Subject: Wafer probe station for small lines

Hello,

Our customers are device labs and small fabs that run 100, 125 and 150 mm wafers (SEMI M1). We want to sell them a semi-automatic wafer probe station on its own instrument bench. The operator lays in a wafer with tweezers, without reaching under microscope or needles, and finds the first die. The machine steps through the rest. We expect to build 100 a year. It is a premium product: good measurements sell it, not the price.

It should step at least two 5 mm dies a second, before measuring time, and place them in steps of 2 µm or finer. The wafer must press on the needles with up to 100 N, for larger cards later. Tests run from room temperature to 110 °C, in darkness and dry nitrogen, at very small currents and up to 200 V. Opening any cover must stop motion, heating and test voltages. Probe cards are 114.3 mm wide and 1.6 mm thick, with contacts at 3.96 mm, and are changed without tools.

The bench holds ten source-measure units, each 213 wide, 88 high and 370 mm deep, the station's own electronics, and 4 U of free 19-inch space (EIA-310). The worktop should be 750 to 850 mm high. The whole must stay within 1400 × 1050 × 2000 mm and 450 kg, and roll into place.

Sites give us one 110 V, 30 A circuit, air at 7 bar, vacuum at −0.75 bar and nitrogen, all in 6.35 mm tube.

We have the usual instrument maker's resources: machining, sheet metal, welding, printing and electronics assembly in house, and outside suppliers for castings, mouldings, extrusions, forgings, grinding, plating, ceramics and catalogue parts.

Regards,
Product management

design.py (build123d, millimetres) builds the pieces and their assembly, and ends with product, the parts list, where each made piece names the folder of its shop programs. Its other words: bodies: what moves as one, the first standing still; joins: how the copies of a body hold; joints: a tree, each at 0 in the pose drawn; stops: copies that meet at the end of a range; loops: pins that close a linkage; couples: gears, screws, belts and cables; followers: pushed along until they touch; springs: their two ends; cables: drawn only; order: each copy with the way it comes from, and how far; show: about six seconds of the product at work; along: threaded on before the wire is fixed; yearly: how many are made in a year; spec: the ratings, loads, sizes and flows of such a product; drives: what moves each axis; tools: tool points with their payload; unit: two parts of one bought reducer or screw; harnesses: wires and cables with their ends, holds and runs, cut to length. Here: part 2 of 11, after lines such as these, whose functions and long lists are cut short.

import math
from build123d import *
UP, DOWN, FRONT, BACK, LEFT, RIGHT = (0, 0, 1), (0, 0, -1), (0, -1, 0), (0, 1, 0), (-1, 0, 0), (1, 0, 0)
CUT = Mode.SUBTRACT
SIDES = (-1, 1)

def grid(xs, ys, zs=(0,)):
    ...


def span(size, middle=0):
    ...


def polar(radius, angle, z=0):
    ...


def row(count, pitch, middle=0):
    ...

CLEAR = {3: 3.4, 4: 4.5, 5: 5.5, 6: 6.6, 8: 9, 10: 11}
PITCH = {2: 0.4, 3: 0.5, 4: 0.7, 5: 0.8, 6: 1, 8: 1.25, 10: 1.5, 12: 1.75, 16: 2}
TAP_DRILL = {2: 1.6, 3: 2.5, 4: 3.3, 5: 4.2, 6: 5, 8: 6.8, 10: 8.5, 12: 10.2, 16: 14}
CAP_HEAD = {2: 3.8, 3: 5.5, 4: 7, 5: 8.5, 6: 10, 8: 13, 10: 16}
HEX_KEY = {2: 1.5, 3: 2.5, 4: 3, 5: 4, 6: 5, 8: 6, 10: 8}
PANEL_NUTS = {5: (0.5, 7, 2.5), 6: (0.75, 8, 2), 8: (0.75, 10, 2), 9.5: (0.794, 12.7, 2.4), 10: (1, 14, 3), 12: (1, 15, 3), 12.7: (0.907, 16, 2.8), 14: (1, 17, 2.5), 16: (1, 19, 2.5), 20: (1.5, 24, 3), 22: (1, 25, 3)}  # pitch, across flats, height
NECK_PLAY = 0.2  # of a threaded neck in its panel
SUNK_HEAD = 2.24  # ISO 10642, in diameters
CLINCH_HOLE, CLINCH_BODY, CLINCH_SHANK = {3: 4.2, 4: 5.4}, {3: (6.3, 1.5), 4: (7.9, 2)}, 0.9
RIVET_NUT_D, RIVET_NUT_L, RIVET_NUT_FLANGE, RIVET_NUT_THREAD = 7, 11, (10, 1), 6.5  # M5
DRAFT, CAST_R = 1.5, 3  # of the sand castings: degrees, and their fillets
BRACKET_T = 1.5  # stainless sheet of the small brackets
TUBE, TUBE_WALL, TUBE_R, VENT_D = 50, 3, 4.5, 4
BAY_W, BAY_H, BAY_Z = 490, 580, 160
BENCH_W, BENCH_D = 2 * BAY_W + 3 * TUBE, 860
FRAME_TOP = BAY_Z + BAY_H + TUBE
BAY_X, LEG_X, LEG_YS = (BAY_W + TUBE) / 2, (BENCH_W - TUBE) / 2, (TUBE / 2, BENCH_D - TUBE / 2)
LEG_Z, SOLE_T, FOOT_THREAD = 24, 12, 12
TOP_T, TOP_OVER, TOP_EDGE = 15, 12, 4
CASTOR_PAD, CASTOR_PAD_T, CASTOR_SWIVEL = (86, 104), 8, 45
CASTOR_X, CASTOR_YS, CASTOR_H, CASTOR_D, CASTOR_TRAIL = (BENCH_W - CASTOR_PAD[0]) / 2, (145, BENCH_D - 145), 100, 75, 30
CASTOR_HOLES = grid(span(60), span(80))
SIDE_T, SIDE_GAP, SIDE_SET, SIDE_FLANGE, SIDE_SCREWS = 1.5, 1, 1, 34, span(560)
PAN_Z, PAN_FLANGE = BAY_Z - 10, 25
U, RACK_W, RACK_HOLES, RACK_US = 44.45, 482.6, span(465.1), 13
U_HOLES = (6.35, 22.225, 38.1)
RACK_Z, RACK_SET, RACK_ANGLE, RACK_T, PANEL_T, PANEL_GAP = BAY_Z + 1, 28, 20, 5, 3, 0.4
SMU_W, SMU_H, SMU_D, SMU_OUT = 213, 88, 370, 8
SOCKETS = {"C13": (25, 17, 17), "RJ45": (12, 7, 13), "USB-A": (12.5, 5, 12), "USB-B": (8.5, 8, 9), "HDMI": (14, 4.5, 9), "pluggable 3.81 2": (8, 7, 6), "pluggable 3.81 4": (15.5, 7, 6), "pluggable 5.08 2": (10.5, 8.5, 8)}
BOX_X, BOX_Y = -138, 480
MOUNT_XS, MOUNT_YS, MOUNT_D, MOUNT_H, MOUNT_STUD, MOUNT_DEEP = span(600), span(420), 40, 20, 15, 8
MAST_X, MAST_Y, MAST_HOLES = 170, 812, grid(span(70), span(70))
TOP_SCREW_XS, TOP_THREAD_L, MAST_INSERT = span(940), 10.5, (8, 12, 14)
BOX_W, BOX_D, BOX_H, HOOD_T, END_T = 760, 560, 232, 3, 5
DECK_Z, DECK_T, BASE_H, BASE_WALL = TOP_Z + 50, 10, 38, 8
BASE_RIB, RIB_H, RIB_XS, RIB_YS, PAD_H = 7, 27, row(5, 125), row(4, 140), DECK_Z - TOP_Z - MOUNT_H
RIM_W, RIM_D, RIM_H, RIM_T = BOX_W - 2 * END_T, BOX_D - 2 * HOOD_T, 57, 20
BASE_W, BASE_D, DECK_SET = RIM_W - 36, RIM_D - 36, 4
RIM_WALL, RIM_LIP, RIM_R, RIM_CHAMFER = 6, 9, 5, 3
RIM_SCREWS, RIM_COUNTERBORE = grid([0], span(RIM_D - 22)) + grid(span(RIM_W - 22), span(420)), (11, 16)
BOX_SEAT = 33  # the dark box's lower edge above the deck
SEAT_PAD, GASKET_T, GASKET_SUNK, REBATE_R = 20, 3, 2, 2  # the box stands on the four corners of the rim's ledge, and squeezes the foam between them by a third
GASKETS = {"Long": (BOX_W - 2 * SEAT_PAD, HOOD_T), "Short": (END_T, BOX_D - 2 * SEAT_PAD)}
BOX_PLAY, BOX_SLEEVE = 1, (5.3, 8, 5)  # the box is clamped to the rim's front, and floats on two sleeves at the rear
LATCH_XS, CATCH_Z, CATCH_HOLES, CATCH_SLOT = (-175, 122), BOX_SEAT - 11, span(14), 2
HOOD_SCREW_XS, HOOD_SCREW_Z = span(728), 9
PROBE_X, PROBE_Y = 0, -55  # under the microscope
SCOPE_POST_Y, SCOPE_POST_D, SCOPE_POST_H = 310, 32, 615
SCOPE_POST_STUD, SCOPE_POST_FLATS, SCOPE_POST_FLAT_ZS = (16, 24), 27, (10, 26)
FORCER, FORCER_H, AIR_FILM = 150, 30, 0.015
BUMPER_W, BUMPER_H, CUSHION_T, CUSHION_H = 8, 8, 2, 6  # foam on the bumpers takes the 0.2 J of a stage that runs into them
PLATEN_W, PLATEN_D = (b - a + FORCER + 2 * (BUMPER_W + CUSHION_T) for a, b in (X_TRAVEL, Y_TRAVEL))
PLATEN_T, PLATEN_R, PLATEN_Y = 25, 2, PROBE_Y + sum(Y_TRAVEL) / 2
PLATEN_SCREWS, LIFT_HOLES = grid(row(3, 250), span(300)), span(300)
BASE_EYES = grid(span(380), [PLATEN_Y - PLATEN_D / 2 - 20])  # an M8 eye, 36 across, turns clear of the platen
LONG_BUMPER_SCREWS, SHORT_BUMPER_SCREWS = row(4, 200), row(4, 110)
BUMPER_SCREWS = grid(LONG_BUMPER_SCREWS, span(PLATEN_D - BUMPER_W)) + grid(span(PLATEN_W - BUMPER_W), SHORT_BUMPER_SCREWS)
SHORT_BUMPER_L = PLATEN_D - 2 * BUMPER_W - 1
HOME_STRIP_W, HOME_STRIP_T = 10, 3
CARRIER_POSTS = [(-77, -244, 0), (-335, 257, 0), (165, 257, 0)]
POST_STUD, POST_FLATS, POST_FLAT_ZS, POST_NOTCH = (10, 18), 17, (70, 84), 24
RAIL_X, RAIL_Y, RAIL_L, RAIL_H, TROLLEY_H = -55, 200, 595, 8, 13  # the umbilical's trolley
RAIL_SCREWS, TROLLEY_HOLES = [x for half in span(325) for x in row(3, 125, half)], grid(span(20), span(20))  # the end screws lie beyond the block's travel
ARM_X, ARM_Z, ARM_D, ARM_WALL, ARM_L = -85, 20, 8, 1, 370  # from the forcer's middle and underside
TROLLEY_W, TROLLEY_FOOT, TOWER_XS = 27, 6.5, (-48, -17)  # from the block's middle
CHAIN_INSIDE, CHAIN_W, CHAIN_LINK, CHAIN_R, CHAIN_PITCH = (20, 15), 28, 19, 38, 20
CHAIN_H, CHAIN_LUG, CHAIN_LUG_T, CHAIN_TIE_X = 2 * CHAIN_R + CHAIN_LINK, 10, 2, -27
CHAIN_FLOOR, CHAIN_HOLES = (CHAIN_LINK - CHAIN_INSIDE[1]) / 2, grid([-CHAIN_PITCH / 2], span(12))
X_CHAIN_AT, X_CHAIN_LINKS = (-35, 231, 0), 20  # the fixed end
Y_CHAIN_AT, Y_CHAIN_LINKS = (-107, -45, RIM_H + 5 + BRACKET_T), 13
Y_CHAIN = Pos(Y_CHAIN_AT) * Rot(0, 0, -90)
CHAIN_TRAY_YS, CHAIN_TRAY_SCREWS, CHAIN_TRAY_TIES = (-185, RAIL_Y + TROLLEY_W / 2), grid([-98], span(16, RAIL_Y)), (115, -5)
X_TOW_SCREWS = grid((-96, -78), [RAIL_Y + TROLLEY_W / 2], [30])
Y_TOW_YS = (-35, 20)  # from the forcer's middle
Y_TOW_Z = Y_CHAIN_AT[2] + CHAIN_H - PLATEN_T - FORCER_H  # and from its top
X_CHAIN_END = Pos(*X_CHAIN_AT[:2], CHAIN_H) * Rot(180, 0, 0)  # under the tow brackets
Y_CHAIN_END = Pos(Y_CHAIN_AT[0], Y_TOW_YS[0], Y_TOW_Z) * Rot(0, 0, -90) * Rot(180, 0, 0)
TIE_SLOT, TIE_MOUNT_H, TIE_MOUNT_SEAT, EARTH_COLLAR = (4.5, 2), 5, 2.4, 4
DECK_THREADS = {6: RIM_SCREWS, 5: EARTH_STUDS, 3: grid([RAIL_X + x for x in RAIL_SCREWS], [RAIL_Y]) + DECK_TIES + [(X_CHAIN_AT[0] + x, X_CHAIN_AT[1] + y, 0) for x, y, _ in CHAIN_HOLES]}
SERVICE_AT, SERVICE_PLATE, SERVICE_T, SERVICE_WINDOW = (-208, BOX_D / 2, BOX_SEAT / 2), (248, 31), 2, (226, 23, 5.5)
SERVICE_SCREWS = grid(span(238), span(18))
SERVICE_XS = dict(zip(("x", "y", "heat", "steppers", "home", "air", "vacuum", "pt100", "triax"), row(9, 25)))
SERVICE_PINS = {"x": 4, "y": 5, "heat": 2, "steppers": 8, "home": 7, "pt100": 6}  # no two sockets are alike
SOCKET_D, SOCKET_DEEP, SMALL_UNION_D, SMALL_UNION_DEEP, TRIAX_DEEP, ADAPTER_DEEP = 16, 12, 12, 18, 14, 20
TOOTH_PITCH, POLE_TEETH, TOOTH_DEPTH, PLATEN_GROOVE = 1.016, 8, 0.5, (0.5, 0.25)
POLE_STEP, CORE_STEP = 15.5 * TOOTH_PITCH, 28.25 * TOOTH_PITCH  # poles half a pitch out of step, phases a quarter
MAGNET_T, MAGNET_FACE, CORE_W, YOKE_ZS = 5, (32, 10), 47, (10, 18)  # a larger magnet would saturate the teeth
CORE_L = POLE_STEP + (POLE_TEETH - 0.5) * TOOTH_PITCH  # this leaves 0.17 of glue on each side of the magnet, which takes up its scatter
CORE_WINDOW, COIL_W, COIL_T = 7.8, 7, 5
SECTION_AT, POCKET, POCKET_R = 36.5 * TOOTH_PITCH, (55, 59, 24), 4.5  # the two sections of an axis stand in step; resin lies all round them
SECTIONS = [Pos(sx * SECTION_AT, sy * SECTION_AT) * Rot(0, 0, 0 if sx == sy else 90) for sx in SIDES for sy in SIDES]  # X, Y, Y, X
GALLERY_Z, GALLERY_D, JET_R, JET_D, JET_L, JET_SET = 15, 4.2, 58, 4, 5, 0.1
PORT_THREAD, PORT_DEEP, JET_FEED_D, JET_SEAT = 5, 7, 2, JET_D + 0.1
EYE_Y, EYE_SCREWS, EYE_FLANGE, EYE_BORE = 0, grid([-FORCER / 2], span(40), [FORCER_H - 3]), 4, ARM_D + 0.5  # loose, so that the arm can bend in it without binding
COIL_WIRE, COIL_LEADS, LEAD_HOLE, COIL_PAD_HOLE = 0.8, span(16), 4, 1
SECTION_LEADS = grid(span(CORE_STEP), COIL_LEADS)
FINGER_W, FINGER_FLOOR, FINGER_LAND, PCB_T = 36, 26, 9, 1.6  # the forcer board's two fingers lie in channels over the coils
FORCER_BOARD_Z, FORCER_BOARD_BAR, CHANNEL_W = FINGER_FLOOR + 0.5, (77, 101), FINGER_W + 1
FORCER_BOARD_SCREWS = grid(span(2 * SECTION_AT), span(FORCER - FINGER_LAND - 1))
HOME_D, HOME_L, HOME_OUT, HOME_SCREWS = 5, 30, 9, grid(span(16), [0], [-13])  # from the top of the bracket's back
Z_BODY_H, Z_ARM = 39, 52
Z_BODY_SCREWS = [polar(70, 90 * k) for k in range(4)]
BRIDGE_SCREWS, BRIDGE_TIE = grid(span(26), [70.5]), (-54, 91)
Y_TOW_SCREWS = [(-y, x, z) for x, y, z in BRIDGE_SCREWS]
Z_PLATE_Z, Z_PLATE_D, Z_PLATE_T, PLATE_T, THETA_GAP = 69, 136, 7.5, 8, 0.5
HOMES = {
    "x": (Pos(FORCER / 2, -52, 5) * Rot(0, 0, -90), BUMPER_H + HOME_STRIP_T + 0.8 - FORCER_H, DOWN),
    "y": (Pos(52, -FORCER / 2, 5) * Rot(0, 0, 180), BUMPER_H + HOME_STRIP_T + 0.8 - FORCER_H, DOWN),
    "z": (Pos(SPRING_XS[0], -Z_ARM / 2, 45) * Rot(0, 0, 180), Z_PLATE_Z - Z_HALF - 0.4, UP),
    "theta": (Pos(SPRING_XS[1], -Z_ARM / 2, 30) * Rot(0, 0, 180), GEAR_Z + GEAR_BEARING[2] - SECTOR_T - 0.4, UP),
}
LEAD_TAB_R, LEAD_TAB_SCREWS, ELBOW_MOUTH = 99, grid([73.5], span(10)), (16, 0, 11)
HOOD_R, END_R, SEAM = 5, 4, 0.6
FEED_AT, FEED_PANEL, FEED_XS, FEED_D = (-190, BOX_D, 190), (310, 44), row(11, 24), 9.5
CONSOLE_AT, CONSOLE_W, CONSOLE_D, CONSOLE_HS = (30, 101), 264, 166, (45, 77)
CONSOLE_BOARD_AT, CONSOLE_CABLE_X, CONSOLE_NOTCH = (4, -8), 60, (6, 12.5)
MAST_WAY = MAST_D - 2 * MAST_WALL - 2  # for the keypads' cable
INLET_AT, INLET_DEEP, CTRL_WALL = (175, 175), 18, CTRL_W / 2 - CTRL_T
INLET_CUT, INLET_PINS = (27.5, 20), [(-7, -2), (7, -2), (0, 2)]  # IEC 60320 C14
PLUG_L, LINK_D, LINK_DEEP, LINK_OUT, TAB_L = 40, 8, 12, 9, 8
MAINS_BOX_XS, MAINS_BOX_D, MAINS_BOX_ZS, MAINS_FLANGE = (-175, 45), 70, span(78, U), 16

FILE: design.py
MAINS_BOX_SCREWS = grid((MAINS_BOX_XS[0] - 10, MAINS_BOX_XS[1] + 10), [0], span(50, U))
GLAND_D, GLAND_H, GLAND_NECK, FEEDER_D, GLANDS = 20, 27, 9, 11.8, grid([MAINS_BOX_XS[1]], [44], span(32, U))
STRIP_D, OUTLET_XS, STRIP_CORD_X = 48, row(8, 48, -16), 200

# What holds the cables in the bench
LACING_XS, LACING_Y, LACING_W, LACING_T, LACING_FOOT = row(3, SMU_W + 1, -BAY_X) + row(3, SMU_W + 1, BAY_X), 590, 52, 2, 26
LACING_H, LACING_PITCH, LACING_LANE, LACING_SCREWS, LACING_TOP_SCREW = FRAME_TOP - PAN_Z, 25, 20, grid([14], span(30)), (14, 0, 0)
STAY_XS, STAY_Y = {"left needles": -470, "door": -210, "right needles": -170, "purge": 60}, BENCH_D + TOP_OVER
STAY_W, STAY_T, STAY_H, STAY_FOOT, STAY_TIE_ZS, STAY_SCREWS = 30, 5, 170, 44, (155, 30), grid(span(14), [-26])
ENTRY_T, ENTRY_SILL, ENTRY_D, ENTRY_W, ENTRY_TIE_Y = 2, 14, 40, 440, 24
BEARER_Y, BOND_Z, BEARER_STUD, HOOD_STUD = BOX_Y + MOUNT_YS[1], 290, (-90, TUBE / 2, 0), (78, BOX_D, FEED_AT[2])
LEG_MID = (FRAME_TOP + LEG_Z + SOLE_T) / 2
# Tie mounts: the place, and the way of the bundle
CTRL_WALL_TIES = {**{f"wall {k + 1}": ((CTRL_WALL, y, INLET_AT[1]), FRONT) for k, y in enumerate((300, 205, 110))}, "wall 4": ((CTRL_WALL, 70, 90), DOWN)}
CTRL_FLOOR_TIES = {
    **{f"mains {k + 1}": ((x, y, 0), LEFT) for k, (x, y) in enumerate(((145, 60), (50, 60), (-35, 47), (-120, 47)))},
    **{f"fans {k + 1}": ((62, y, 0), BACK) for k, y in enumerate((105, 165))},
    "dc 1": ((38, 185, 0), BACK), "dc 2": ((-60, 201, 0), LEFT), "dc 3": ((140, 188, 0), LEFT),
}
CONSOLE_TIES, SHELF_TIES, UTILITY_TIES = {"console floor": ((CONSOLE_CABLE_X, 56, 0), BACK)}, {"shelf": ((0, -90, 0), BACK)}, {"utilities": ((153, 0, 160), DOWN)}
PAN_TIES = {**{f"pan {k + 1}": ((x, 650, 0), RIGHT) for k, x in enumerate((0, 190, 380))}, "pan 4": ((200, 700, 0), LEFT)}
BEARER_TIES = {
    **{f"power {k + 1}": ((x, -12, 0), RIGHT) for k, x in enumerate((-190, -30))},
    **{f"signals {k + 1}": ((x, 12, 0), RIGHT) for k, x in enumerate((-110, 40, 190))},
}
TOP_TIES = {
    **{f"lamp {k + 1}": ((-508, y, 0), BACK) for k, y in enumerate((300, 440, 640, 835))},
    "console": ((CONSOLE_AT[0] + CONSOLE_CABLE_X, 835, 0), BACK),
    **{f"mouse {k + 1}": ((310, y, 0), BACK) for k, y in enumerate((690, 835))},
    "meter cords": ((370, 835, 0), BACK), "meter data": ((480, 835, 0), BACK),
}


# Features


def facing(at, way=UP, x=None):
    """The place at a point whose z axis looks the given way."""
    return Location(Plane(Vector(*at), x_dir=x, z_dir=way))


def block(xs, ys, zs, r=0, along=Axis.Z, mode=Mode.ADD):
    """A box between limits, its edges along one axis rounded."""
    with BuildPart(mode=Mode.PRIVATE) as box:
        with Locations((sum(xs) / 2, sum(ys) / 2, sum(zs) / 2)):
            Box(abs(xs[1] - xs[0]), abs(ys[1] - ys[0]), abs(zs[1] - zs[0]))
        if r:
            fillet(box.edges().filter_by(along), r)
    add(box.part, mode=mode)


def bosses(d, points, way, length, mode=Mode.ADD):
    with Locations(*[facing(p, way) for p in points]):
        Cylinder(d / 2, length, align=(Align.CENTER, Align.CENTER, Align.MIN), mode=mode)


def holes(d, points, way, depth):
    bosses(d, points, way, depth, CUT)


def tapped(d, points, way, depth):
    """Blind threads; the tap drill goes three pitches deeper."""
    holes(d, points, way, depth)
    holes(TAP_DRILL[d], points, way, depth + 3 * PITCH[d])


def disc(d, z0, z1, mode=Mode.ADD):
    bosses(d, [(0, 0, z0)], UP, z1 - z0, mode)


def sunk_holes(d, points, out, depth):
    """Clearance holes for countersunk screws, in the face that looks toward out."""
    with Locations(*[facing(p, out) for p in points]):
        CounterSinkHole(CLEAR[d] / 2, SUNK_HEAD * d / 2, depth, 90)


def prism(outline, length, plane=Plane.XY, r=0, mode=Mode.ADD):
    with BuildSketch(plane, mode=Mode.PRIVATE) as sketch:
        Polygon(*[p[:2] for p in outline], align=None)
        if r:
            fillet(sketch.vertices(), r)
    extrude(sketch.sketch, length, dir=plane.z_dir, mode=mode)


def turned(profile, place=Location(), mode=Mode.ADD):
    """A profile of (radius, z) points, revolved about z."""
    with BuildPart(mode=Mode.PRIVATE) as body:
        with BuildSketch(Plane.XZ):
            Polygon(*profile, align=None)
        revolve(axis=Axis.Z)
    add(place * body.part, mode=mode)


def hexagon(flats, z0, z1, mode=Mode.ADD):
    prism([polar(flats / math.sqrt(3), 60 * k) for k in range(6)], z1 - z0, Plane.XY.offset(z0), mode=mode)


def folded(line, t, length, plane, r=None):
    """Bent sheet: the metal lies left of the line in the plane, with the inside radius r, and runs along the plane's normal."""
    points, r = [Vector(*p) for p in line], r or t
    ways = [(b - a).normalized() for a, b in zip(points, points[1:])]
    normals = [Vector(-w.Y, w.X) for w in ways]
    other = [p + (m + n) * (t / (1 + m.dot(n))) for p, m, n in zip(points, normals[:1] + normals, normals + normals[-1:])]
    with BuildSketch(plane, mode=Mode.PRIVATE) as section:
        Polygon(*points, *other[::-1], align=None)
        for k in range(1, len(points) - 1):
            left = ways[k - 1].cross(ways[k]).Z > 0
            fillet(section.vertices().sort_by_distance(points[k])[0], r + t * left)
            fillet(section.vertices().sort_by_distance(other[k])[0], r + t * (not left))
    extrude(section.sketch, length, dir=plane.z_dir)


def keys(places, wide, deep, high, taper=10):
    """Key caps that stand on the given places."""
    with BuildPart(mode=Mode.PRIVATE) as cap:
        with BuildSketch():
            Rectangle(wide, deep)
        extrude(amount=high, taper=taper)
    with Locations(*places):
        add(cap.part)


def stud(d, length, pitch, bore=0):
    """The profile of a turned thread below a shoulder at z = 0, with its chamfer and relief."""
    r, root = d / 2, round(d / 2 - 0.75 * pitch, 1)
    return [(bore / 2, -length), (root, -length), (r, r - root - length), (r, -2 * pitch), (root, -2 * pitch), (root, 0)]


def spanner_flats(across, zs):
    with PolarLocations(0, 2):
        block((across / 2, across), span(2 * across), zs, mode=CUT)


def clinch_holes(d, points, way, depth):
    holes(CLINCH_HOLE[d], points, way, depth)


def tie_slots(places, apart):
    """Two slots for a cable tie round a bundle that runs along each place's x."""
    with Locations(*places), GridLocations(0, apart, 1, 2):
        block(span(TIE_SLOT[0]), span(TIE_SLOT[1]), span(4 * BRACKET_T), 0.8, mode=CUT)


def tie_holes(ties, way, depth, at=(0, 0, 0), d=3):
    with Locations(at):
        holes(d, [point for point, _ in ties.values()], way, depth)


def socket(plug, at, out=BACK, outlet=False):
    """The mouth for a plug in a bought unit."""
    wide, high, deep = SOCKETS[plug]
    with Locations(facing(at, out, LEFT)):
        block(span(wide + 3 * outlet), span(high + 3 * outlet), (-deep, 0), mode=CUT)
        if outlet:
            block(span(wide - 2), span(high - 2), (-deep, 0), 3)
        if plug == "C13":
            with Locations(*INLET_PINS):
                block(span(2), span(4), (-deep, 0), mode=CUT if outlet else Mode.ADD)


def on_rear(sockets, name, y):
    return (sockets[name][0], y, sockets[name][1])


def tabs(points, way, wide=4.8):
    """Flat tabs for push-on terminals."""
    with Locations(*[facing(p, way, RIGHT) for p in points]):
        block(span(0.8), span(wide), (0, TAB_L))


def terminal_screws(points, way):
    """A ring or fork lies under each head."""
    for p in points:
        turned([(0, 0), (1.75, 0), (1.75, 1), (3.4, 1), (3.4, 2.5), (2, 3.4), (0, 3.4)], facing(p, way))


def home_holes(*axes, z=0):
    """The screw holes of home sensors' brackets: points, and the way in."""
    frames = [Pos(0, 0, z) * HOMES[axis][0] for axis in axes]
    return [([point_of(at, p) for p in HOME_SCREWS], way_of(at, FRONT)) for at in frames]


def shank(d, length):
    return [(0, -length), (0.38 * d, -length), (d / 2, 0.12 * d - length)]


# Standard parts


def make_cap_screw(d, length):
    head = CAP_HEAD[d] / 2
    with BuildPart() as screw:
        turned([*shank(d, length), (d / 2, 0), (head, 0), (head, 0.9 * d), (0.9 * head, d), (0, d)])
        hexagon(HEX_KEY[d], 0.45 * d, d, CUT)
    return screw.part


def make_button_screw(d, length):
    with BuildPart() as screw:
        with BuildSketch(Plane.XZ):
            with BuildLine():
                Polyline((0.42 * d, 0.55 * d), (0, 0.55 * d), *shank(d, length), (d / 2, 0), (0.95 * d, 0), (0.95 * d, 0.08 * d))
                RadiusArc((0.95 * d, 0.08 * d), (0.42 * d, 0.55 * d), -d)
            make_face()
        revolve(axis=Axis.Z)
        hexagon(0.62 * d, 0.2 * d, d, CUT)
    return screw.part


def make_sunk_screw(d, length):
    with BuildPart() as screw:
        turned([*shank(d, length), (d / 2, (1 - SUNK_HEAD) * d / 2), (SUNK_HEAD * d / 2, 0), (0, 0)])
        hexagon(0.62 * d, -0.45 * d, 0, CUT)
    return screw.part


def make_set_screw(d, length):
    with BuildPart() as screw:
        turned([*shank(d, length), (d / 2, 0), (0, 0)])
        hexagon(d / 2, -0.45 * length, 0, CUT)
    return screw.part


def make_dowel(d, length):
    with BuildPart() as dowel:
        disc(d, 0, length)
        chamfer(dowel.edges().filter_by(GeomType.CIRCLE), 0.08 * d)
    return dowel.part


def make_thin_nut(d):
    return make_nut(d, *PANEL_NUTS[d][1:])


def make_nut(d, flats, high):
    with BuildPart() as nut:
        hexagon(flats, 0, high)
        disc(d, 0, high, CUT)
    return nut.part


def make_clinch_nut(d):
    with BuildPart() as nut:
        disc(CLINCH_BODY[d][0], 0, CLINCH_BODY[d][1])
        disc(CLINCH_HOLE[d], -CLINCH_SHANK, 0)
        disc(d, -CLINCH_SHANK, CLINCH_BODY[d][1], CUT)
    return nut.part


def make_clinch_stud(d, length):
    with BuildPart() as pin:
        turned([*shank(d, length), (d / 2, 0), (0, 0)], Rot(180, 0, 0))
    return pin.part


def make_rivet_nut():
    with BuildPart() as nut:
        disc(RIVET_NUT_FLANGE[0], 0, RIVET_NUT_FLANGE[1])
        disc(RIVET_NUT_D, -RIVET_NUT_L, 0)  # without the bulge that setting raises behind the wall
        disc(5, -RIVET_NUT_L, 0, CUT)
        disc(CLEAR[5], RIVET_NUT_THREAD - RIVET_NUT_L, RIVET_NUT_FLANGE[1], CUT)
    return nut.part


def make_ring(bore, outside, high):
    """A washer, a bearing's ring, or the room that a coil spring takes."""
    with BuildPart() as ring:
        disc(outside, 0, high)
        disc(bore, 0, high, CUT)
    return ring.part


# Bench


def square_tube(length, plane):
    with BuildSketch(plane, mode=Mode.PRIVATE) as section:
        RectangleRounded(TUBE, TUBE, TUBE_R)
        RectangleRounded(TUBE - 2 * TUBE_WALL, TUBE - 2 * TUBE_WALL, TUBE_R - TUBE_WALL, mode=CUT)
    extrude(section.sketch, length / 2, both=True)


def make_leg():
    with BuildPart() as leg:
        square_tube(FRAME_TOP - LEG_Z - SOLE_T, Plane.XY)
    return leg.part


def make_leg_sole():
    with BuildPart() as sole:
        block(span(TUBE), span(TUBE), (0, SOLE_T), TUBE_R)
        disc(FOOT_THREAD, 0, SOLE_T, CUT)
    return sole.part


def make_long_rail():
    with BuildPart() as rail:
        square_tube(BENCH_W - 2 * TUBE, Plane.YZ)
        holes(VENT_D, [(BAY_X, 0, -TUBE / 2)], UP, TUBE_WALL)  # vent for welding
    return rail.part


def make_side_rail():
    with BuildPart() as rail:
        square_tube(BENCH_D - 2 * TUBE, Plane.XZ)
        holes(RIVET_NUT_D, grid([0], SIDE_SCREWS, [TUBE / 2]), DOWN, TUBE_WALL)
    return rail.part


def make_centre_post():
    with BuildPart() as post:
        square_tube(BAY_H, Plane.XY)
        holes(VENT_D, [(0, TUBE / 2, 0)], FRONT, TUBE_WALL)  # vent for welding
    return post.part


def make_bearer():
    """Carries the worktop under the prober's mounts"""
    with BuildPart() as bearer:
        square_tube(BENCH_W - 2 * TUBE, Plane.YZ)
        for d, xs in ((8, [BOX_X + x for x in MOUNT_XS]), (4, TOP_SCREW_XS)):
            holes(CLEAR[d], grid(xs, [0]), UP, TUBE / 2)
            holes(CAP_HEAD[d] + 3, grid(xs, [0]), DOWN, TUBE / 2)  # the screw's head passes the lower wall
        tie_holes(BEARER_TIES, UP, TUBE_WALL, (0, 0, -TUBE / 2))
    return bearer.part


def make_floor_pan():
    """Closes the bays from below; its flanges are stitch-welded to the long rails"""
    half, wide = BENCH_D / 2 - TUBE, BENCH_W - 2 * TUBE - 2 * SIDE_GAP
    with BuildPart() as pan:
        folded([(half, -PAN_FLANGE), (half, 0), (-half, 0), (-half, -PAN_FLANGE)], SIDE_T, wide, Plane.YZ.offset(-wide / 2))
        tie_holes(PAN_TIES, DOWN, SIDE_T, (0, -BENCH_D / 2), CLINCH_HOLE[3])
        with Locations(*grid(LACING_XS, [LACING_Y - BENCH_D / 2])):
            clinch_holes(4, LACING_SCREWS, DOWN, SIDE_T)
    return pan.part


def make_castor_pad():
    with BuildPart() as pad:
        block(*map(span, CASTOR_PAD), (0, CASTOR_PAD_T), 4)
        holes(8, CASTOR_HOLES, UP, CASTOR_PAD_T)
    return pad.part


def make_rack_rail():
    """Angle with the universal hole pattern of EIA-310, tapped M5."""
    length = RACK_US * U
    with BuildPart() as rail:
        prism([(0, 0), (RACK_ANGLE, 0), (RACK_ANGLE, RACK_T), (RACK_T, RACK_T), (RACK_T, RACK_ANGLE), (0, RACK_ANGLE)], length, Plane.XY.offset(-length / 2))
        holes(5, grid([BAY_W / 2 + RACK_HOLES[0]], [0], [n * U + z - length / 2 for n in range(RACK_US) for z in U_HOLES]), BACK, RACK_T)
    return rail.part


def make_worktop():
    with BuildPart() as top:
        block(span(BENCH_W + 2 * TOP_OVER), (-TOP_OVER, BENCH_D + TOP_OVER), (0, TOP_T), 12)
        fillet(top.edges().group_by(Axis.Z)[-1], TOP_EDGE)
        with Locations((BOX_X, BOX_Y)):
            holes(CLEAR[8], grid(MOUNT_XS, MOUNT_YS), UP, TOP_T)
        with Locations((0, BOX_Y)):
            tapped(4, grid(TOP_SCREW_XS, MOUNT_YS), UP, TOP_THREAD_L)
        with Locations(*grid(LACING_XS, [LACING_Y])):
            tapped(4, [LACING_TOP_SCREW], UP, TOP_THREAD_L)
        tie_holes(TOP_TIES, UP, TOP_T)
        with Locations(*grid(STAY_XS.values(), [STAY_Y])):
            holes(4, STAY_SCREWS, UP, TOP_T)
        with Locations((MAST_X, MAST_Y)):
            holes(MAST_INSERT[1], MAST_HOLES, UP, TOP_T)
            disc(MAST_WAY, 0, TOP_T, CUT)
    return top.part


def make_side_panel():
    """The outer face lies on x = 0; flanges above and below are screwed onto rivet nuts in the side rails."""
    length, (low, top) = BENCH_D - 2 * TUBE - 2 * SIDE_GAP, span(BAY_H - 2 * RIVET_NUT_FLANGE[1], BAY_H / 2)
    with BuildPart() as panel:
        folded([(-SIDE_FLANGE, low), (0, low), (0, top), (-SIDE_FLANGE, top)], SIDE_T, length, Plane.XZ.offset(-length / 2))
        holes(CLEAR[5] + 1, grid([SIDE_SET - TUBE / 2], SIDE_SCREWS), UP, BAY_H)
    return panel.part


def make_lacing_post():
    """Stands between floor pan and worktop; bundles are tied to both its faces, in two lanes"""
    back = -LACING_T / 2
    with BuildPart() as post:
        folded([(LACING_FOOT, LACING_H), (back, LACING_H), (back, 0), (LACING_FOOT, 0)], LACING_T, LACING_W, Plane.XZ.offset(-LACING_W / 2))
        holes(CLEAR[4], LACING_SCREWS, UP, LACING_T)
        holes(CLEAR[4], [Vector(LACING_TOP_SCREW) + Vector(0, 0, LACING_H)], DOWN, LACING_T)
        holes(5.5, grid([back], row(3, LACING_LANE), [LACING_PITCH * k for k in range(4, 22)]), RIGHT, LACING_T)
    return post.part


def make_cable_stay():
    """On the worktop's rear edge: it takes the cables' weight off the dark box's sockets, and keeps the low-noise cables still"""
    with BuildPart() as stay:
        folded([(-STAY_FOOT, 0), (0, 0), (0, STAY_H)], STAY_T, STAY_W, Plane.YZ.offset(-STAY_W / 2))
        fillet(stay.edges().filter_by(Axis.Y).group_by(Axis.Z)[-1], 8)
        holes(CLEAR[4], STAY_SCREWS, UP, STAY_T)
        holes(3, grid([0], [0], STAY_TIE_ZS), FRONT, STAY_T)
    return stay.part


def make_levelling_foot():
    with BuildPart() as foot:
        turned([(0, 0), (15, 0), (15, 4), (10, 10), (FOOT_THREAD / 2, 10), (FOOT_THREAD / 2, 65), (0, 65)])
        hexagon(17, 10, 15)
    return foot.part


def make_castor_fork():
    axle = CASTOR_D / 2 - CASTOR_H
    with BuildPart() as fork:
        with Locations(Rot(0, 0, CASTOR_SWIVEL)):
            with BuildPart(mode=Mode.PRIVATE) as cheeks:
                prism([(20, -14), (-22, -14), (-CASTOR_TRAIL - 11, axle - 9), (9 - CASTOR_TRAIL, axle - 9)], 40, Plane.YZ.offset(-20), 4)
                block(span(35), span(120), (-17, -CASTOR_H), mode=CUT)
            add(cheeks.part)
            disc(56, -15, -2)
            bosses(8, [(-22, -CASTOR_TRAIL, axle)], RIGHT, 44)
            bosses(13, grid((-24, 20), [-CASTOR_TRAIL], [axle]), RIGHT, 4)
        block(span(85), span(100), (-3, 0), 6)
        holes(CLEAR[8], CASTOR_HOLES, DOWN, 3)
    return fork.part


def make_castor_wheel():
    with BuildPart() as wheel:
        half = [(4, 17.4), (10, 17.4), (12, 8), (26, 8), (28, 16), (CASTOR_D / 2, 16)]
        turned(half + [(r, -z) for r, z in half[::-1]], Rot(0, 0, CASTOR_SWIVEL) * facing((0, -CASTOR_TRAIL, CASTOR_D / 2 - CASTOR_H), RIGHT))
        fillet(wheel.edges().filter_by(GeomType.CIRCLE).group_by(SortBy.RADIUS)[-1], 5)
    return wheel.part


# Prober base and platen


def base_as_cast(stock=0):
    """Ribbed grey iron deck, parted at its top, with a tongue for the microscope's post."""
    pads = [(grid(MOUNT_XS, MOUNT_YS), MOUNT_D + 2), ([(x, y + PLATEN_Y) for x, y, _ in PLATEN_SCREWS], 20)]
    with BuildPart() as base:
        with BuildSketch() as deck:
            Rectangle(RIM_W - 2 * DECK_SET, RIM_D - 2 * DECK_SET)
            with Locations((PROBE_X, SCOPE_POST_Y - 15)):
                Rectangle(100, 100)
            fillet(deck.vertices(), 6)
        extrude(amount=-DECK_T, taper=DRAFT)
        with BuildSketch(Plane.XY.offset(-DECK_T)) as wall:
            Rectangle(BASE_W, BASE_D)
            with Locations((PROBE_X, SCOPE_POST_Y - 20)):
                Rectangle(44, 76)
            fillet(wall.vertices(), 12)
        extrude(amount=DECK_T - BASE_H, taper=DRAFT)
        with BuildSketch(Plane.XY.offset(-BASE_H)):
            RectangleRounded(BASE_W - 2 * BASE_WALL, BASE_D - 2 * BASE_WALL, 6)
        extrude(amount=BASE_H - RIB_H, taper=DRAFT, mode=CUT)
        fillet(base.edges(Select.LAST).group_by(Axis.Z)[-1], CAST_R)
        with BuildSketch(Plane.XY.offset(-RIB_H - CAST_R)) as cells:
            Rectangle(BASE_W - 2 * BASE_WALL - 2, BASE_D - 2 * BASE_WALL - 2)
            with Locations(*grid(RIB_XS, [0])):
                Rectangle(BASE_RIB, BASE_D, mode=CUT)
            with Locations(*grid([0], RIB_YS)):
                Rectangle(BASE_W, BASE_RIB, mode=CUT)
            for points, d in (*pads, (CARRIER_POSTS, 28)):
                with Locations(*points):
                    Circle(d / 2 + 2, mode=CUT)
            fillet(cells.vertices(), 5)
        extrude(amount=RIB_H + CAST_R - DECK_T, taper=DRAFT, mode=CUT)
        with BuildSketch(Plane.XY.offset(-BASE_H)), Locations((PROBE_X, SCOPE_POST_Y - 34)):
            RectangleRounded(27, 33, 6)
        extrude(amount=BASE_H - DECK_T, taper=DRAFT, mode=CUT)
        underside = base.faces().filter_by(Plane.XY).filter_by_position(Axis.Z, -DECK_T - 0.1, 0.1 - DECK_T).sort_by(lambda face: face.bounding_box().diagonal)
        fillet(underside[:-1].edges() + underside[-1].inner_wires().edges(), CAST_R)
        with BuildSketch(Plane.XY.offset(-DECK_T)), Locations(*CARRIER_POSTS[1:]):
            Circle(13)
        extrude(amount=DECK_T - RIB_H, taper=DRAFT)
        with BuildSketch(Plane.XY.offset(-RIB_H)):
            for points, d in pads:
                with Locations(*points):
                    Circle(d / 2)
        extrude(amount=RIB_H - PAD_H - stock, taper=DRAFT)
        if stock:
            extrude(deck.sketch, stock, taper=DRAFT)
    return base.part


def make_base_casting():
    with BuildPart() as base:
        add(base_as_cast())
        with Locations((0, PLATEN_Y)):
            holes(CLEAR[8], PLATEN_SCREWS, DOWN, PAD_H)
        holes(8, grid(MOUNT_XS, MOUNT_YS), DOWN, PAD_H)  # from above the rear two take eye bolts
        tapped(8, BASE_EYES, DOWN, DECK_T + CAST_R)  # for the front two eye bolts
        holes(POST_STUD[0], CARRIER_POSTS, DOWN, BASE_H)
        holes(SCOPE_POST_STUD[0], [(PROBE_X, SCOPE_POST_Y, 0)], DOWN, BASE_H)
        for d, points in DECK_THREADS.items():
            tapped(d, points, DOWN, DECK_T + CAST_R)
    return base.part

def rim_hollow(stock=0):
    """The room inside the rim, as cast: a wall with bosses, under a lip"""
    with BuildPart() as hollow:
        with BuildSketch() as inside:
            Rectangle(RIM_W - 2 * RIM_WALL, RIM_D - 2 * RIM_WALL)
            with Locations(*RIM_SCREWS):
                Circle(7, mode=CUT)
            with GridLocations(RIM_W, RIM_D, 2, 2):
                Rectangle(36, 36, mode=CUT)
            fillet(inside.vertices(), 5)
        extrude(amount=RIM_H - RIM_LIP, taper=DRAFT)
        fillet(hollow.edges().group_by(Axis.Z)[-1], CAST_R)
        with BuildSketch(Plane.XY.offset(RIM_H - RIM_LIP - CAST_R - 1)):
            RectangleRounded(RIM_W - 2 * RIM_T, RIM_D - 2 * RIM_T, 8)
        extrude(amount=2 * RIM_LIP, taper=DRAFT)
        if stock:
            extrude(inside.sketch, -stock, taper=-DRAFT)
    return hollow.part


def gasket_rebates():
    """The limits in x and y of the cuts in the rim's ledge that take the foam strips; they run out over its edge"""
    xs, ys, side = span(GASKETS["Long"][0]), span(GASKETS["Short"][1]), RIM_W / 2 - BOX_PLAY
    return [(xs, (-RIM_D / 2 - RIM_T, -RIM_D / 2)), (xs, (RIM_D / 2 - BOX_PLAY, RIM_D / 2 + RIM_T)), ((-side - RIM_T, -side), ys), ((side, side + RIM_T), ys)]


def make_base_rim():
    with BuildPart() as rim:
        block(span(RIM_W), span(RIM_D), (0, RIM_H))
        chamfer(rim.edges().group_by(Axis.Z)[-1], RIM_CHAMFER)
        block(span(RIM_W - 2 * BOX_PLAY), span(RIM_D - BOX_PLAY, -BOX_PLAY / 2), (0, RIM_H), RIM_R, mode=Mode.INTERSECT)  # room for the welded box
        block(span(BOX_W), span(BOX_D), (0, BOX_SEAT), RIM_R)  # the ledge on which it stands
        for xs, ys in gasket_rebates():
            block(xs, ys, (BOX_SEAT - GASKET_SUNK, BOX_SEAT), REBATE_R, mode=CUT)
        add(rim_hollow(), mode=CUT)
        holes(POST_NOTCH, CARRIER_POSTS[1:], UP, RIM_H)
        with Locations(*[(x, y, RIM_H) for x, y, _ in RIM_SCREWS]):
            CounterBoreHole(CLEAR[6] / 2, RIM_COUNTERBORE[0] / 2, RIM_COUNTERBORE[1])
        holes(4, [(x + u, -BOX_D / 2, CATCH_Z) for x in LATCH_XS for u in CATCH_HOLES], BACK, 2 * RIM_WALL)
        for s in SIDES:
            tapped(5, grid(HOOD_SCREW_XS, [s * RIM_D / 2], [BOX_SEAT + HOOD_SCREW_Z]), (0, -s, 0), 11)
        with Locations(facing(SERVICE_AT, BACK, LEFT)):
            block(*map(span, SERVICE_WINDOW[:2]), (-2 * RIM_WALL, 0), SERVICE_WINDOW[2], mode=CUT)
            holes(3, SERVICE_SCREWS, DOWN, 2 * RIM_WALL)
    return rim.part


def make_box_gasket(size):
    """Soft black foam, which the box's own weight presses down to the ledge's corners"""
    with BuildPart() as gasket:
        block(*map(span, GASKETS[size]), (0, GASKET_T), 1.4)
    return gasket.part


def make_rubber_mount():
    with BuildPart() as mount:
        disc(MOUNT_D, 0, MOUNT_H)
        disc(8, MOUNT_H, MOUNT_H + MOUNT_STUD)
        disc(8, 0, MOUNT_DEEP, CUT)
    return mount.part


def make_platen():
    """The planar motor's stator. PLATEN_GROOVE is sawn both ways at TOOTH_PITCH, filled with epoxy and lapped, so that the finished top is one plane."""
    with BuildPart() as platen:
        block(span(PLATEN_W), span(PLATEN_D), (0, PLATEN_T), PLATEN_R)  # drawn smooth; crossed grooves, filled with epoxy, leave 245000 square teeth in its top
        tapped(8, PLATEN_SCREWS, UP, 13)
        tapped(3, [(x, y, PLATEN_T) for x, y, _ in BUMPER_SCREWS], DOWN, 7)
        for s in SIDES:
            tapped(8, grid(LIFT_HOLES, [s * PLATEN_D / 2], [PLATEN_T / 2]), (0, -s, 0), 16)  # for four flat lifting lugs, screwed to the edge, that stand up from it
    return platen.part


def make_bumper(length, xs):
    with BuildPart() as bumper:
        block(span(length), span(BUMPER_W), (0, BUMPER_H))
        holes(CLEAR[3], grid(xs, [0]), UP, BUMPER_H)
    return bumper.part


def make_long_bumper():
    return make_bumper(PLATEN_W, LONG_BUMPER_SCREWS)


def make_short_bumper():
    return make_bumper(SHORT_BUMPER_L, SHORT_BUMPER_SCREWS)


def make_cushion(length):
    with BuildPart() as cushion:
        block(span(length), (BUMPER_W / 2, BUMPER_W / 2 + CUSHION_T), span(CUSHION_H, BUMPER_H / 2))
    return cushion.part


def make_home_strip(length, xs):
    """Steel on top of a bumper, which a home sensor finds before the forcer touches"""
    with BuildPart() as strip:
        block(span(length), (BUMPER_W / 2 - HOME_STRIP_W, BUMPER_W / 2), (0, HOME_STRIP_T))
        sunk_holes(3, grid(xs, [0], [HOME_STRIP_T]), UP, HOME_STRIP_T)
    return strip.part


def make_x_home_strip():
    return make_home_strip(SHORT_BUMPER_L, SHORT_BUMPER_SCREWS)


def make_y_home_strip():
    return make_home_strip(PLATEN_W, LONG_BUMPER_SCREWS)


# Umbilical: trolley, chains and service plate


def rail_section(play):
    half = [(6 + play, 0), (6 + play, 4.5), (5 + play, 5.5), (6 + play, 6.5), (6 + play, RAIL_H + play)]
    return half + [(-y, z) for y, z in half[::-1]]


def make_trolley_rail():
    with BuildPart() as rail:
        prism(rail_section(0), RAIL_L, Plane.YZ.offset(-RAIL_L / 2))
        with Locations(*grid(RAIL_SCREWS, [0], [RAIL_H])):
            CounterBoreHole(1.75, 3, 4.5)
    return rail.part


def make_trolley_block():
    with BuildPart() as trolley:
        block(span(45), span(27), (3, TROLLEY_H))
        prism(rail_section(0.03), 50, Plane.YZ.offset(-25), mode=CUT)
        with Locations((0, 0, TROLLEY_H)):
            holes(3, TROLLEY_HOLES, DOWN, 4.5)
    return trolley.part


def make_trolley_bracket():
    """Carries the arm by which the forcer tows the trolley, and the Y chain's tray"""
    (left, right), half, top = TOWER_XS, TROLLEY_W / 2, Y_CHAIN_AT[2] - BRACKET_T - TROLLEY_H
    with BuildPart() as bracket:
        with BuildSketch(Plane.XZ) as side:
            Polygon((left, 0), (16, 0), (16, TROLLEY_FOOT), (right, TROLLEY_FOOT), (right, top), (left, top), align=None)
            fillet(side.vertices().sort_by_distance((right, TROLLEY_FOOT))[0], 4.2)
        extrude(amount=half, both=True)
        holes(CLEAR[3], TROLLEY_HOLES, UP, TROLLEY_FOOT)
        with Locations((-RAIL_X, -RAIL_Y, -TROLLEY_H)):
            holes(ARM_D, [(ARM_X, RAIL_Y - half, PLATEN_T + ARM_Z)], BACK, TROLLEY_W)
            holes(4, [(ARM_X, RAIL_Y, PLATEN_T + ARM_Z)], RIGHT, right - left)  # the arm's set screw
            tapped(3, X_TOW_SCREWS, FRONT, 6)
            tapped(3, [(x, y, top + TROLLEY_H) for x, y, _ in CHAIN_TRAY_SCREWS], DOWN, 6)
    return bracket.part


def make_umbilical_arm():
    return make_ring(ARM_D - 2 * ARM_WALL, ARM_D, ARM_L)


def make_chain_tray():
    """The Y chain unrolls on it, just above the rim"""
    (x, _, z), (front, rear) = Y_CHAIN_AT, CHAIN_TRAY_YS
    with BuildPart() as tray:
        folded([(x - CHAIN_W / 2, z - BRACKET_T), (x + 20, z - BRACKET_T), (x + 20, z + 14)], BRACKET_T, rear - front, Plane.XZ.offset(-rear))
        holes(CLEAR[3], CHAIN_TRAY_SCREWS, UP, z)
        tie_slots([Pos(x, y, z) * Rot(0, 0, 90) for y in CHAIN_TRAY_TIES], 12)
        with Locations(Y_CHAIN):
            holes(CLEAR[3], CHAIN_HOLES, DOWN, BRACKET_T)
    return tray.part


def make_x_tow_bracket():
    """On the trolley's rear: it takes the X chain's moving end along"""
    (x, y, _), back, top = X_CHAIN_AT, RAIL_Y + TROLLEY_W / 2, CHAIN_H + BRACKET_T
    left, foot = x - CHAIN_PITCH, RAIL_X + TOWER_XS[0]
    with BuildPart() as bracket:
        folded([(y + 13, top), (back, top), (back, top - 12)], BRACKET_T, x - left, Plane.YZ.offset(left))
        prism([(foot, 24), (left, 24), (x, top - 30), (x, top - 12), (left, top - 12), (left, 58), (foot, 38)], -BRACKET_T, Plane.XZ.offset(-back))
        holes(CLEAR[3], X_TOW_SCREWS, BACK, BRACKET_T)
        with Locations(X_CHAIN_END):
            holes(CLEAR[3], CHAIN_HOLES, DOWN, BRACKET_T)
    return bracket.part


def make_y_tow_bracket():
    """On the Z body's left arm: it takes the Y chain's moving end along"""
    x, web, (front, rear) = Y_CHAIN_AT[0], Y_CHAIN_AT[0] + CHAIN_W / 2 + 2.5, Y_TOW_YS
    with BuildPart() as bracket:
        folded([(x - 13, Y_TOW_Z), (web, Y_TOW_Z), (web, Z_BODY_H), (-66.5, Z_BODY_H)], BRACKET_T, rear - front, Plane.XZ.offset(-rear))
        block((-75, -60), span(9), (0, Z_BODY_H + BRACKET_T), 4, mode=CUT)  # round the Z body's screw
        holes(CLEAR[3], Y_TOW_SCREWS, UP, Z_BODY_H + BRACKET_T)
        prism([(front + CHAIN_PITCH, Y_TOW_Z + 5), (front + CHAIN_PITCH, Y_TOW_Z - 12), (rear, Z_BODY_H + 14), (rear, Y_TOW_Z + 5)], 2 * CHAIN_W, Plane.YZ.offset(x - CHAIN_W), mode=CUT)  # clear of the umbilical
        with Locations(Y_CHAIN_END):
            holes(CLEAR[3], CHAIN_HOLES, DOWN, BRACKET_T)
    return bracket.part


def make_cable_bridge():
    """On the Z body's rear arm: it holds the umbilical above the forcer board's plugs"""
    x, y = BRIDGE_TIE
    with BuildPart() as bridge:
        prism([(-19, 66.5), (-5, 66.5), (-5, 75), (5, 75), (5, 66.5), (19, 66.5), (19, 81), (x + 16, 81), (x + 7, y), (x + 7, y + 10), (x - 7, y + 10), (x - 7, 74), (-26, 74)], BRACKET_T, r=1.5)
        holes(CLEAR[3], BRIDGE_SCREWS, UP, BRACKET_T)
        tie_slots([BRIDGE_TIE], 9)
    return bridge.part


def make_lead_tab():
    """Under the theta plate's rim: it takes the strain off the chuck's leads"""
    with BuildPart() as tab:
        block((Z_PLATE_D / 2 + 1, LEAD_TAB_R + 7), span(18), (-BRACKET_T, 0), 2)
        holes(CLEAR[3], LEAD_TAB_SCREWS, DOWN, BRACKET_T)
        tie_slots([Pos(LEAD_TAB_R, 0) * Rot(0, 0, 90)], 7)
    return tab.part


def chain_bracket():
    """An open channel with two holes, which ends at the first pivot."""
    block((-CHAIN_PITCH, 0), span(CHAIN_W), (0, CHAIN_LINK))
    block((-CHAIN_PITCH, 0), span(CHAIN_INSIDE[0]), (CHAIN_FLOOR, CHAIN_LINK), mode=CUT)
    sunk_holes(3, [(x, y, CHAIN_FLOOR) for x, y, _ in CHAIN_HOLES], UP, CHAIN_FLOOR)


def make_chain_end():
    """A chain's moving bracket; the umbilical is tied to its tongue."""
    with BuildPart() as end:
        chain_bracket()
        block((CHAIN_TIE_X - 7, -CHAIN_PITCH), span(8), (0, CHAIN_FLOOR))
        block((CHAIN_TIE_X - 7, CHAIN_TIE_X - 4), span(12), (0, CHAIN_FLOOR), 1)
        for s in SIDES:
            bosses(CHAIN_LUG, [(0, s * CHAIN_W / 2, CHAIN_LINK / 2)], (0, -s, 0), CHAIN_LUG_T)
    return end.part


def make_drag_chain(links, reach):
    """The fixed end lies on z = 0 at x = 0, the moving end over x = reach, and the loop beyond it."""
    middle, (wide, high), loop = CHAIN_H / 2, CHAIN_INSIDE, math.pi * CHAIN_R
    lower = (links * CHAIN_PITCH - loop + reach) / 2

    def station(k):
        """The place on the pitch line, k links from the fixed end."""
        past = k * CHAIN_PITCH - lower
        bent = min(max(past, 0), loop)
        return Pos(lower, 0, middle) * Rot(0, -180 * bent / loop, 0) * Pos(past - bent, 0, -CHAIN_R)

    with BuildPart() as chain:
        for across, thick, mode in ((CHAIN_W, CHAIN_LINK, Mode.ADD), (wide, high, CUT)):
            with BuildSketch(Plane.XZ), Locations((lower, middle)):
                Circle(CHAIN_R + thick / 2)
                Circle(CHAIN_R - thick / 2, mode=CUT)
                Rectangle(CHAIN_H, CHAIN_H, align=(Align.MAX, Align.CENTER), mode=CUT)
                for run, z in ((lower, -CHAIN_R), (lower - reach, CHAIN_R)):
                    with Locations((0, z)):
                        Rectangle(run, thick, align=(Align.MAX, Align.CENTER))
            extrude(amount=across / 2, both=True, mode=mode)
        chain_bracket()
        with Locations(*[station(k) for k in range(1, links)]):  # between the crossbars
            Box(CHAIN_PITCH / 2, wide, CHAIN_LINK + 4, mode=CUT)
        with BuildSketch(*[station(k) * facing((0, s * CHAIN_W / 2, 0), (0, -s, 0), RIGHT) for k in range(links) for s in SIDES]):  # seams and pivots
            Rectangle(SEAM, CHAIN_LINK + 1, align=(Align.MIN, Align.CENTER))
            Circle(CHAIN_LUG / 2 + SEAM)
            Circle(CHAIN_LUG / 2, mode=CUT)
            Rectangle(CHAIN_LUG, CHAIN_LINK, align=(Align.MAX, Align.CENTER), mode=CUT)
            Circle(2)
        extrude(amount=SEAM, mode=CUT)
        for s in SIDES:
            holes(CHAIN_LUG + 0.2, [(reach, s * CHAIN_W / 2, CHAIN_H - CHAIN_LINK / 2)], (0, -s, 0), CHAIN_LUG_T + 0.1)
    return chain.part


def make_tie_mount():
    """A saddle for a cable tie; the bundle runs along x."""
    with BuildPart() as mount:
        block(span(15), span(10), (0, TIE_MOUNT_H), 2)
        block(span(5.2), span(10), (TIE_MOUNT_SEAT, TIE_MOUNT_SEAT + 1.5), mode=CUT)
        disc(7, TIE_MOUNT_SEAT, TIE_MOUNT_H, CUT)
        sunk_holes(3, [(0, 0, TIE_MOUNT_SEAT)], UP, 3)
    return mount.part


def make_earth_stud(screwed=True):
    """The ring terminal lies between its collar and its nut."""
    with BuildPart() as earth:
        turned([*(shank(5, 8) if screwed else [(0, 0), (2.5, 0)]), (2.5, 12), (0, 12)])
        hexagon(8, 0, EARTH_COLLAR)
        hexagon(8, EARTH_COLLAR + 1, EARTH_COLLAR + 5)
    return earth.part


def make_service_plate():
    """All lines of the stage end here, so that the dark box lifts off without them"""
    with BuildPart() as plate:
        block(*map(span, SERVICE_PLATE), (0, SERVICE_T), 2)
        holes(CLEAR[3], SERVICE_SCREWS, UP, SERVICE_T)
        for name, x in SERVICE_XS.items():
            holes((SOCKET_D if name in SERVICE_PINS else FEED_D if name == "triax" else SMALL_UNION_D) + NECK_PLAY, [(x, 0, 0)], UP, SERVICE_T)
    return plate.part


def socket_pins(pins):
    ring = pins - (pins > 5)
    return [polar(3.8, 360 * k / ring, -SOCKET_DEEP) for k in range(ring)] + [(0, 0, -SOCKET_DEEP)] * (pins - ring)


def make_round_socket(pins):
    """GX16: the panel's back lies on the flange at z = 0, and the solder cups point to -z."""
    with BuildPart() as socket:
        turned([(0, -7.5), (SOCKET_D / 2, -7.5), (SOCKET_D / 2, -2.5), (9.5, -2.5), (9.5, 0), (SOCKET_D / 2, 0), (SOCKET_D / 2, 11.5), (6.6, 11.5), (6.6, 1), (0, 1)])
        bosses(1.4, socket_pins(pins), UP, SOCKET_DEEP + 8)
    return socket.part


def make_round_plug(pins):
    """GX16, in the frame of its socket: sleeve, coupling ring, body and cable clamp."""
    with BuildPart() as plug:
        turned([(0, 1), (6.45, 1), (6.45, 11.5), (SOCKET_D / 2, 11.5), (SOCKET_D / 2, 6), (9.5, 6), (9.5, 15), (8.5, 15), (8.5, 27), (5.5, 31), (5.5, PLUG_L), (0, PLUG_L)])
        block(span(17), span(5), (PLUG_L - 6, PLUG_L - 1), 1.5, Axis.Y)
        holes(1.4, socket_pins(pins), UP, SOCKET_DEEP + 9)
    return plug.part


# Forcer


def make_forcer():
    """Floats on four air jets, fed by two crossing galleries."""
    half = FORCER / 2
    with BuildPart() as forcer:
        block(span(FORCER), span(FORCER), (0, FORCER_H), 6)
        with Locations(*SECTIONS):
            block(span(POCKET[0]), span(POCKET[1]), (0, POCKET[2]), POCKET_R, mode=CUT)
            holes(LEAD_HOLE, SECTION_LEADS, UP, FORCER_H)
        with GridLocations(2 * SECTION_AT, 0, 2, 1):  # the board rests on a land at each end of its channels
            block(span(CHANNEL_W), span(FORCER), (FORCER_BOARD_Z, FORCER_H), mode=CUT)
            block(span(CHANNEL_W), span(FORCER - 2 * FINGER_LAND), (FINGER_FLOOR, FORCER_H), POCKET_R, mode=CUT)
        with PolarLocations(0, 4):
            holes(GALLERY_D, [(half, 0, GALLERY_Z)], LEFT, half)
            holes(PORT_THREAD, [(half, 0, GALLERY_Z)], LEFT, PORT_DEEP)
            holes(JET_SEAT, [(JET_R, 0, 0)], UP, JET_L + JET_SET)
            holes(JET_FEED_D, [(JET_R, 0, 0)], UP, GALLERY_Z)
        tapped(4, [(x, y, FORCER_H) for x, y, _ in Z_BODY_SCREWS], DOWN, 7.5)
        for points, way in ((EYE_SCREWS, RIGHT), ([(x, y, FORCER_BOARD_Z) for x, y, _ in FORCER_BOARD_SCREWS], DOWN), *home_holes("x", "y", z=FORCER_H)):
            tapped(3, points, way, 5.5)
    return forcer.part


def make_forcer_board():
    """Joins the coils in series, two by two, and gathers them with the steppers and home sensors for the umbilical"""
    near, far = FORCER_BOARD_BAR
    with BuildPart() as board:
        block(span(2 * SECTION_AT + FINGER_W), (1 - FORCER / 2, far), (0, PCB_T))
        block(span(2 * SECTION_AT - FINGER_W), (-FORCER, near), (0, PCB_T), mode=CUT)
        fillet(board.edges().filter_by(Axis.Z), 1.5)
        holes(3.2, FORCER_BOARD_SCREWS, UP, PCB_T)
        with Locations(*SECTIONS):
            holes(COIL_PAD_HOLE, SECTION_LEADS, UP, PCB_T)
    return board.part


def make_motor_core():
    """One phase's laminations: a yoke and two toothed poles."""
    a, b = CORE_L / 2, CORE_WINDOW / 2
    with BuildPart() as core:
        with BuildSketch(Plane.XZ):
            Polygon((-a, TOOTH_DEPTH), (-b, TOOTH_DEPTH), (-b, YOKE_ZS[0]), (b, YOKE_ZS[0]), (b, TOOTH_DEPTH), (a, TOOTH_DEPTH), (a, YOKE_ZS[1]), (-a, YOKE_ZS[1]), align=None)
            with Locations(*grid(span(POLE_STEP), [TOOTH_DEPTH / 2])), GridLocations(TOOTH_PITCH, 0, POLE_TEETH, 1):
                Rectangle(TOOTH_PITCH / 2, TOOTH_DEPTH)
        extrude(amount=CORE_W / 2, both=True)
    return core.part


def make_motor_coil():
    with BuildPart() as coil:
        block(span(COIL_W), span(CORE_W + 2 * COIL_T), (YOKE_ZS[0] - COIL_T, YOKE_ZS[1] + COIL_T), COIL_T, Axis.X)
        block(span(COIL_W), span(CORE_W), YOKE_ZS, mode=CUT)
        bosses(COIL_WIRE, grid([0], COIL_LEADS, [YOKE_ZS[1]]), UP, FORCER_H - 1 - YOKE_ZS[1])  # its two ends, soldered into the forcer board
    return coil.part


def make_motor_magnet():
    with BuildPart() as magnet:
        block(span(MAGNET_T), span(MAGNET_FACE[0]), (YOKE_ZS[1] - MAGNET_FACE[1], YOKE_ZS[1]))
    return magnet.part


def make_motor_potting():
    with BuildPart() as potting:
        block(span(POCKET[0]), span(POCKET[1]), (0, POCKET[2]), POCKET_R)
        bosses(LEAD_HOLE, SECTION_LEADS, UP, FINGER_FLOOR)
        block(span(CORE_STEP - CORE_L), span(MAGNET_FACE[0]), (YOKE_ZS[1] - MAGNET_FACE[1], YOKE_ZS[1]), mode=CUT)  # the magnet and its two glue lines
        with GridLocations(CORE_STEP, 0, 2, 1):
            add(make_motor_core(), mode=CUT)
            add(make_motor_coil(), mode=CUT)
    return potting.part


def make_air_fitting():
    with BuildPart() as fitting:
        turned([(1, -4), (2.5, -4), (2.5, 0), (3.9, 0), (3.9, 16), (2, 16), (2, 4), (1, 4)])
        hexagon(8, 0, 4)
        disc(2, 0, 4, CUT)
    return fitting.part


def make_vacuum_elbow():
    reach, _, high = ELBOW_MOUTH
    with BuildPart() as elbow:
        disc(PORT_THREAD, -4, 0)
        hexagon(8, 0, 4)
        disc(8.4, 4, high + 4.5)
        bosses(7.8, [(0, 0, high)], RIGHT, reach)
        disc(2.5, -4, high + 1.5, CUT)
        holes(2.2, [(0, 0, high)], RIGHT, reach)
        holes(4, [ELBOW_MOUTH], LEFT, 12)
    return elbow.part
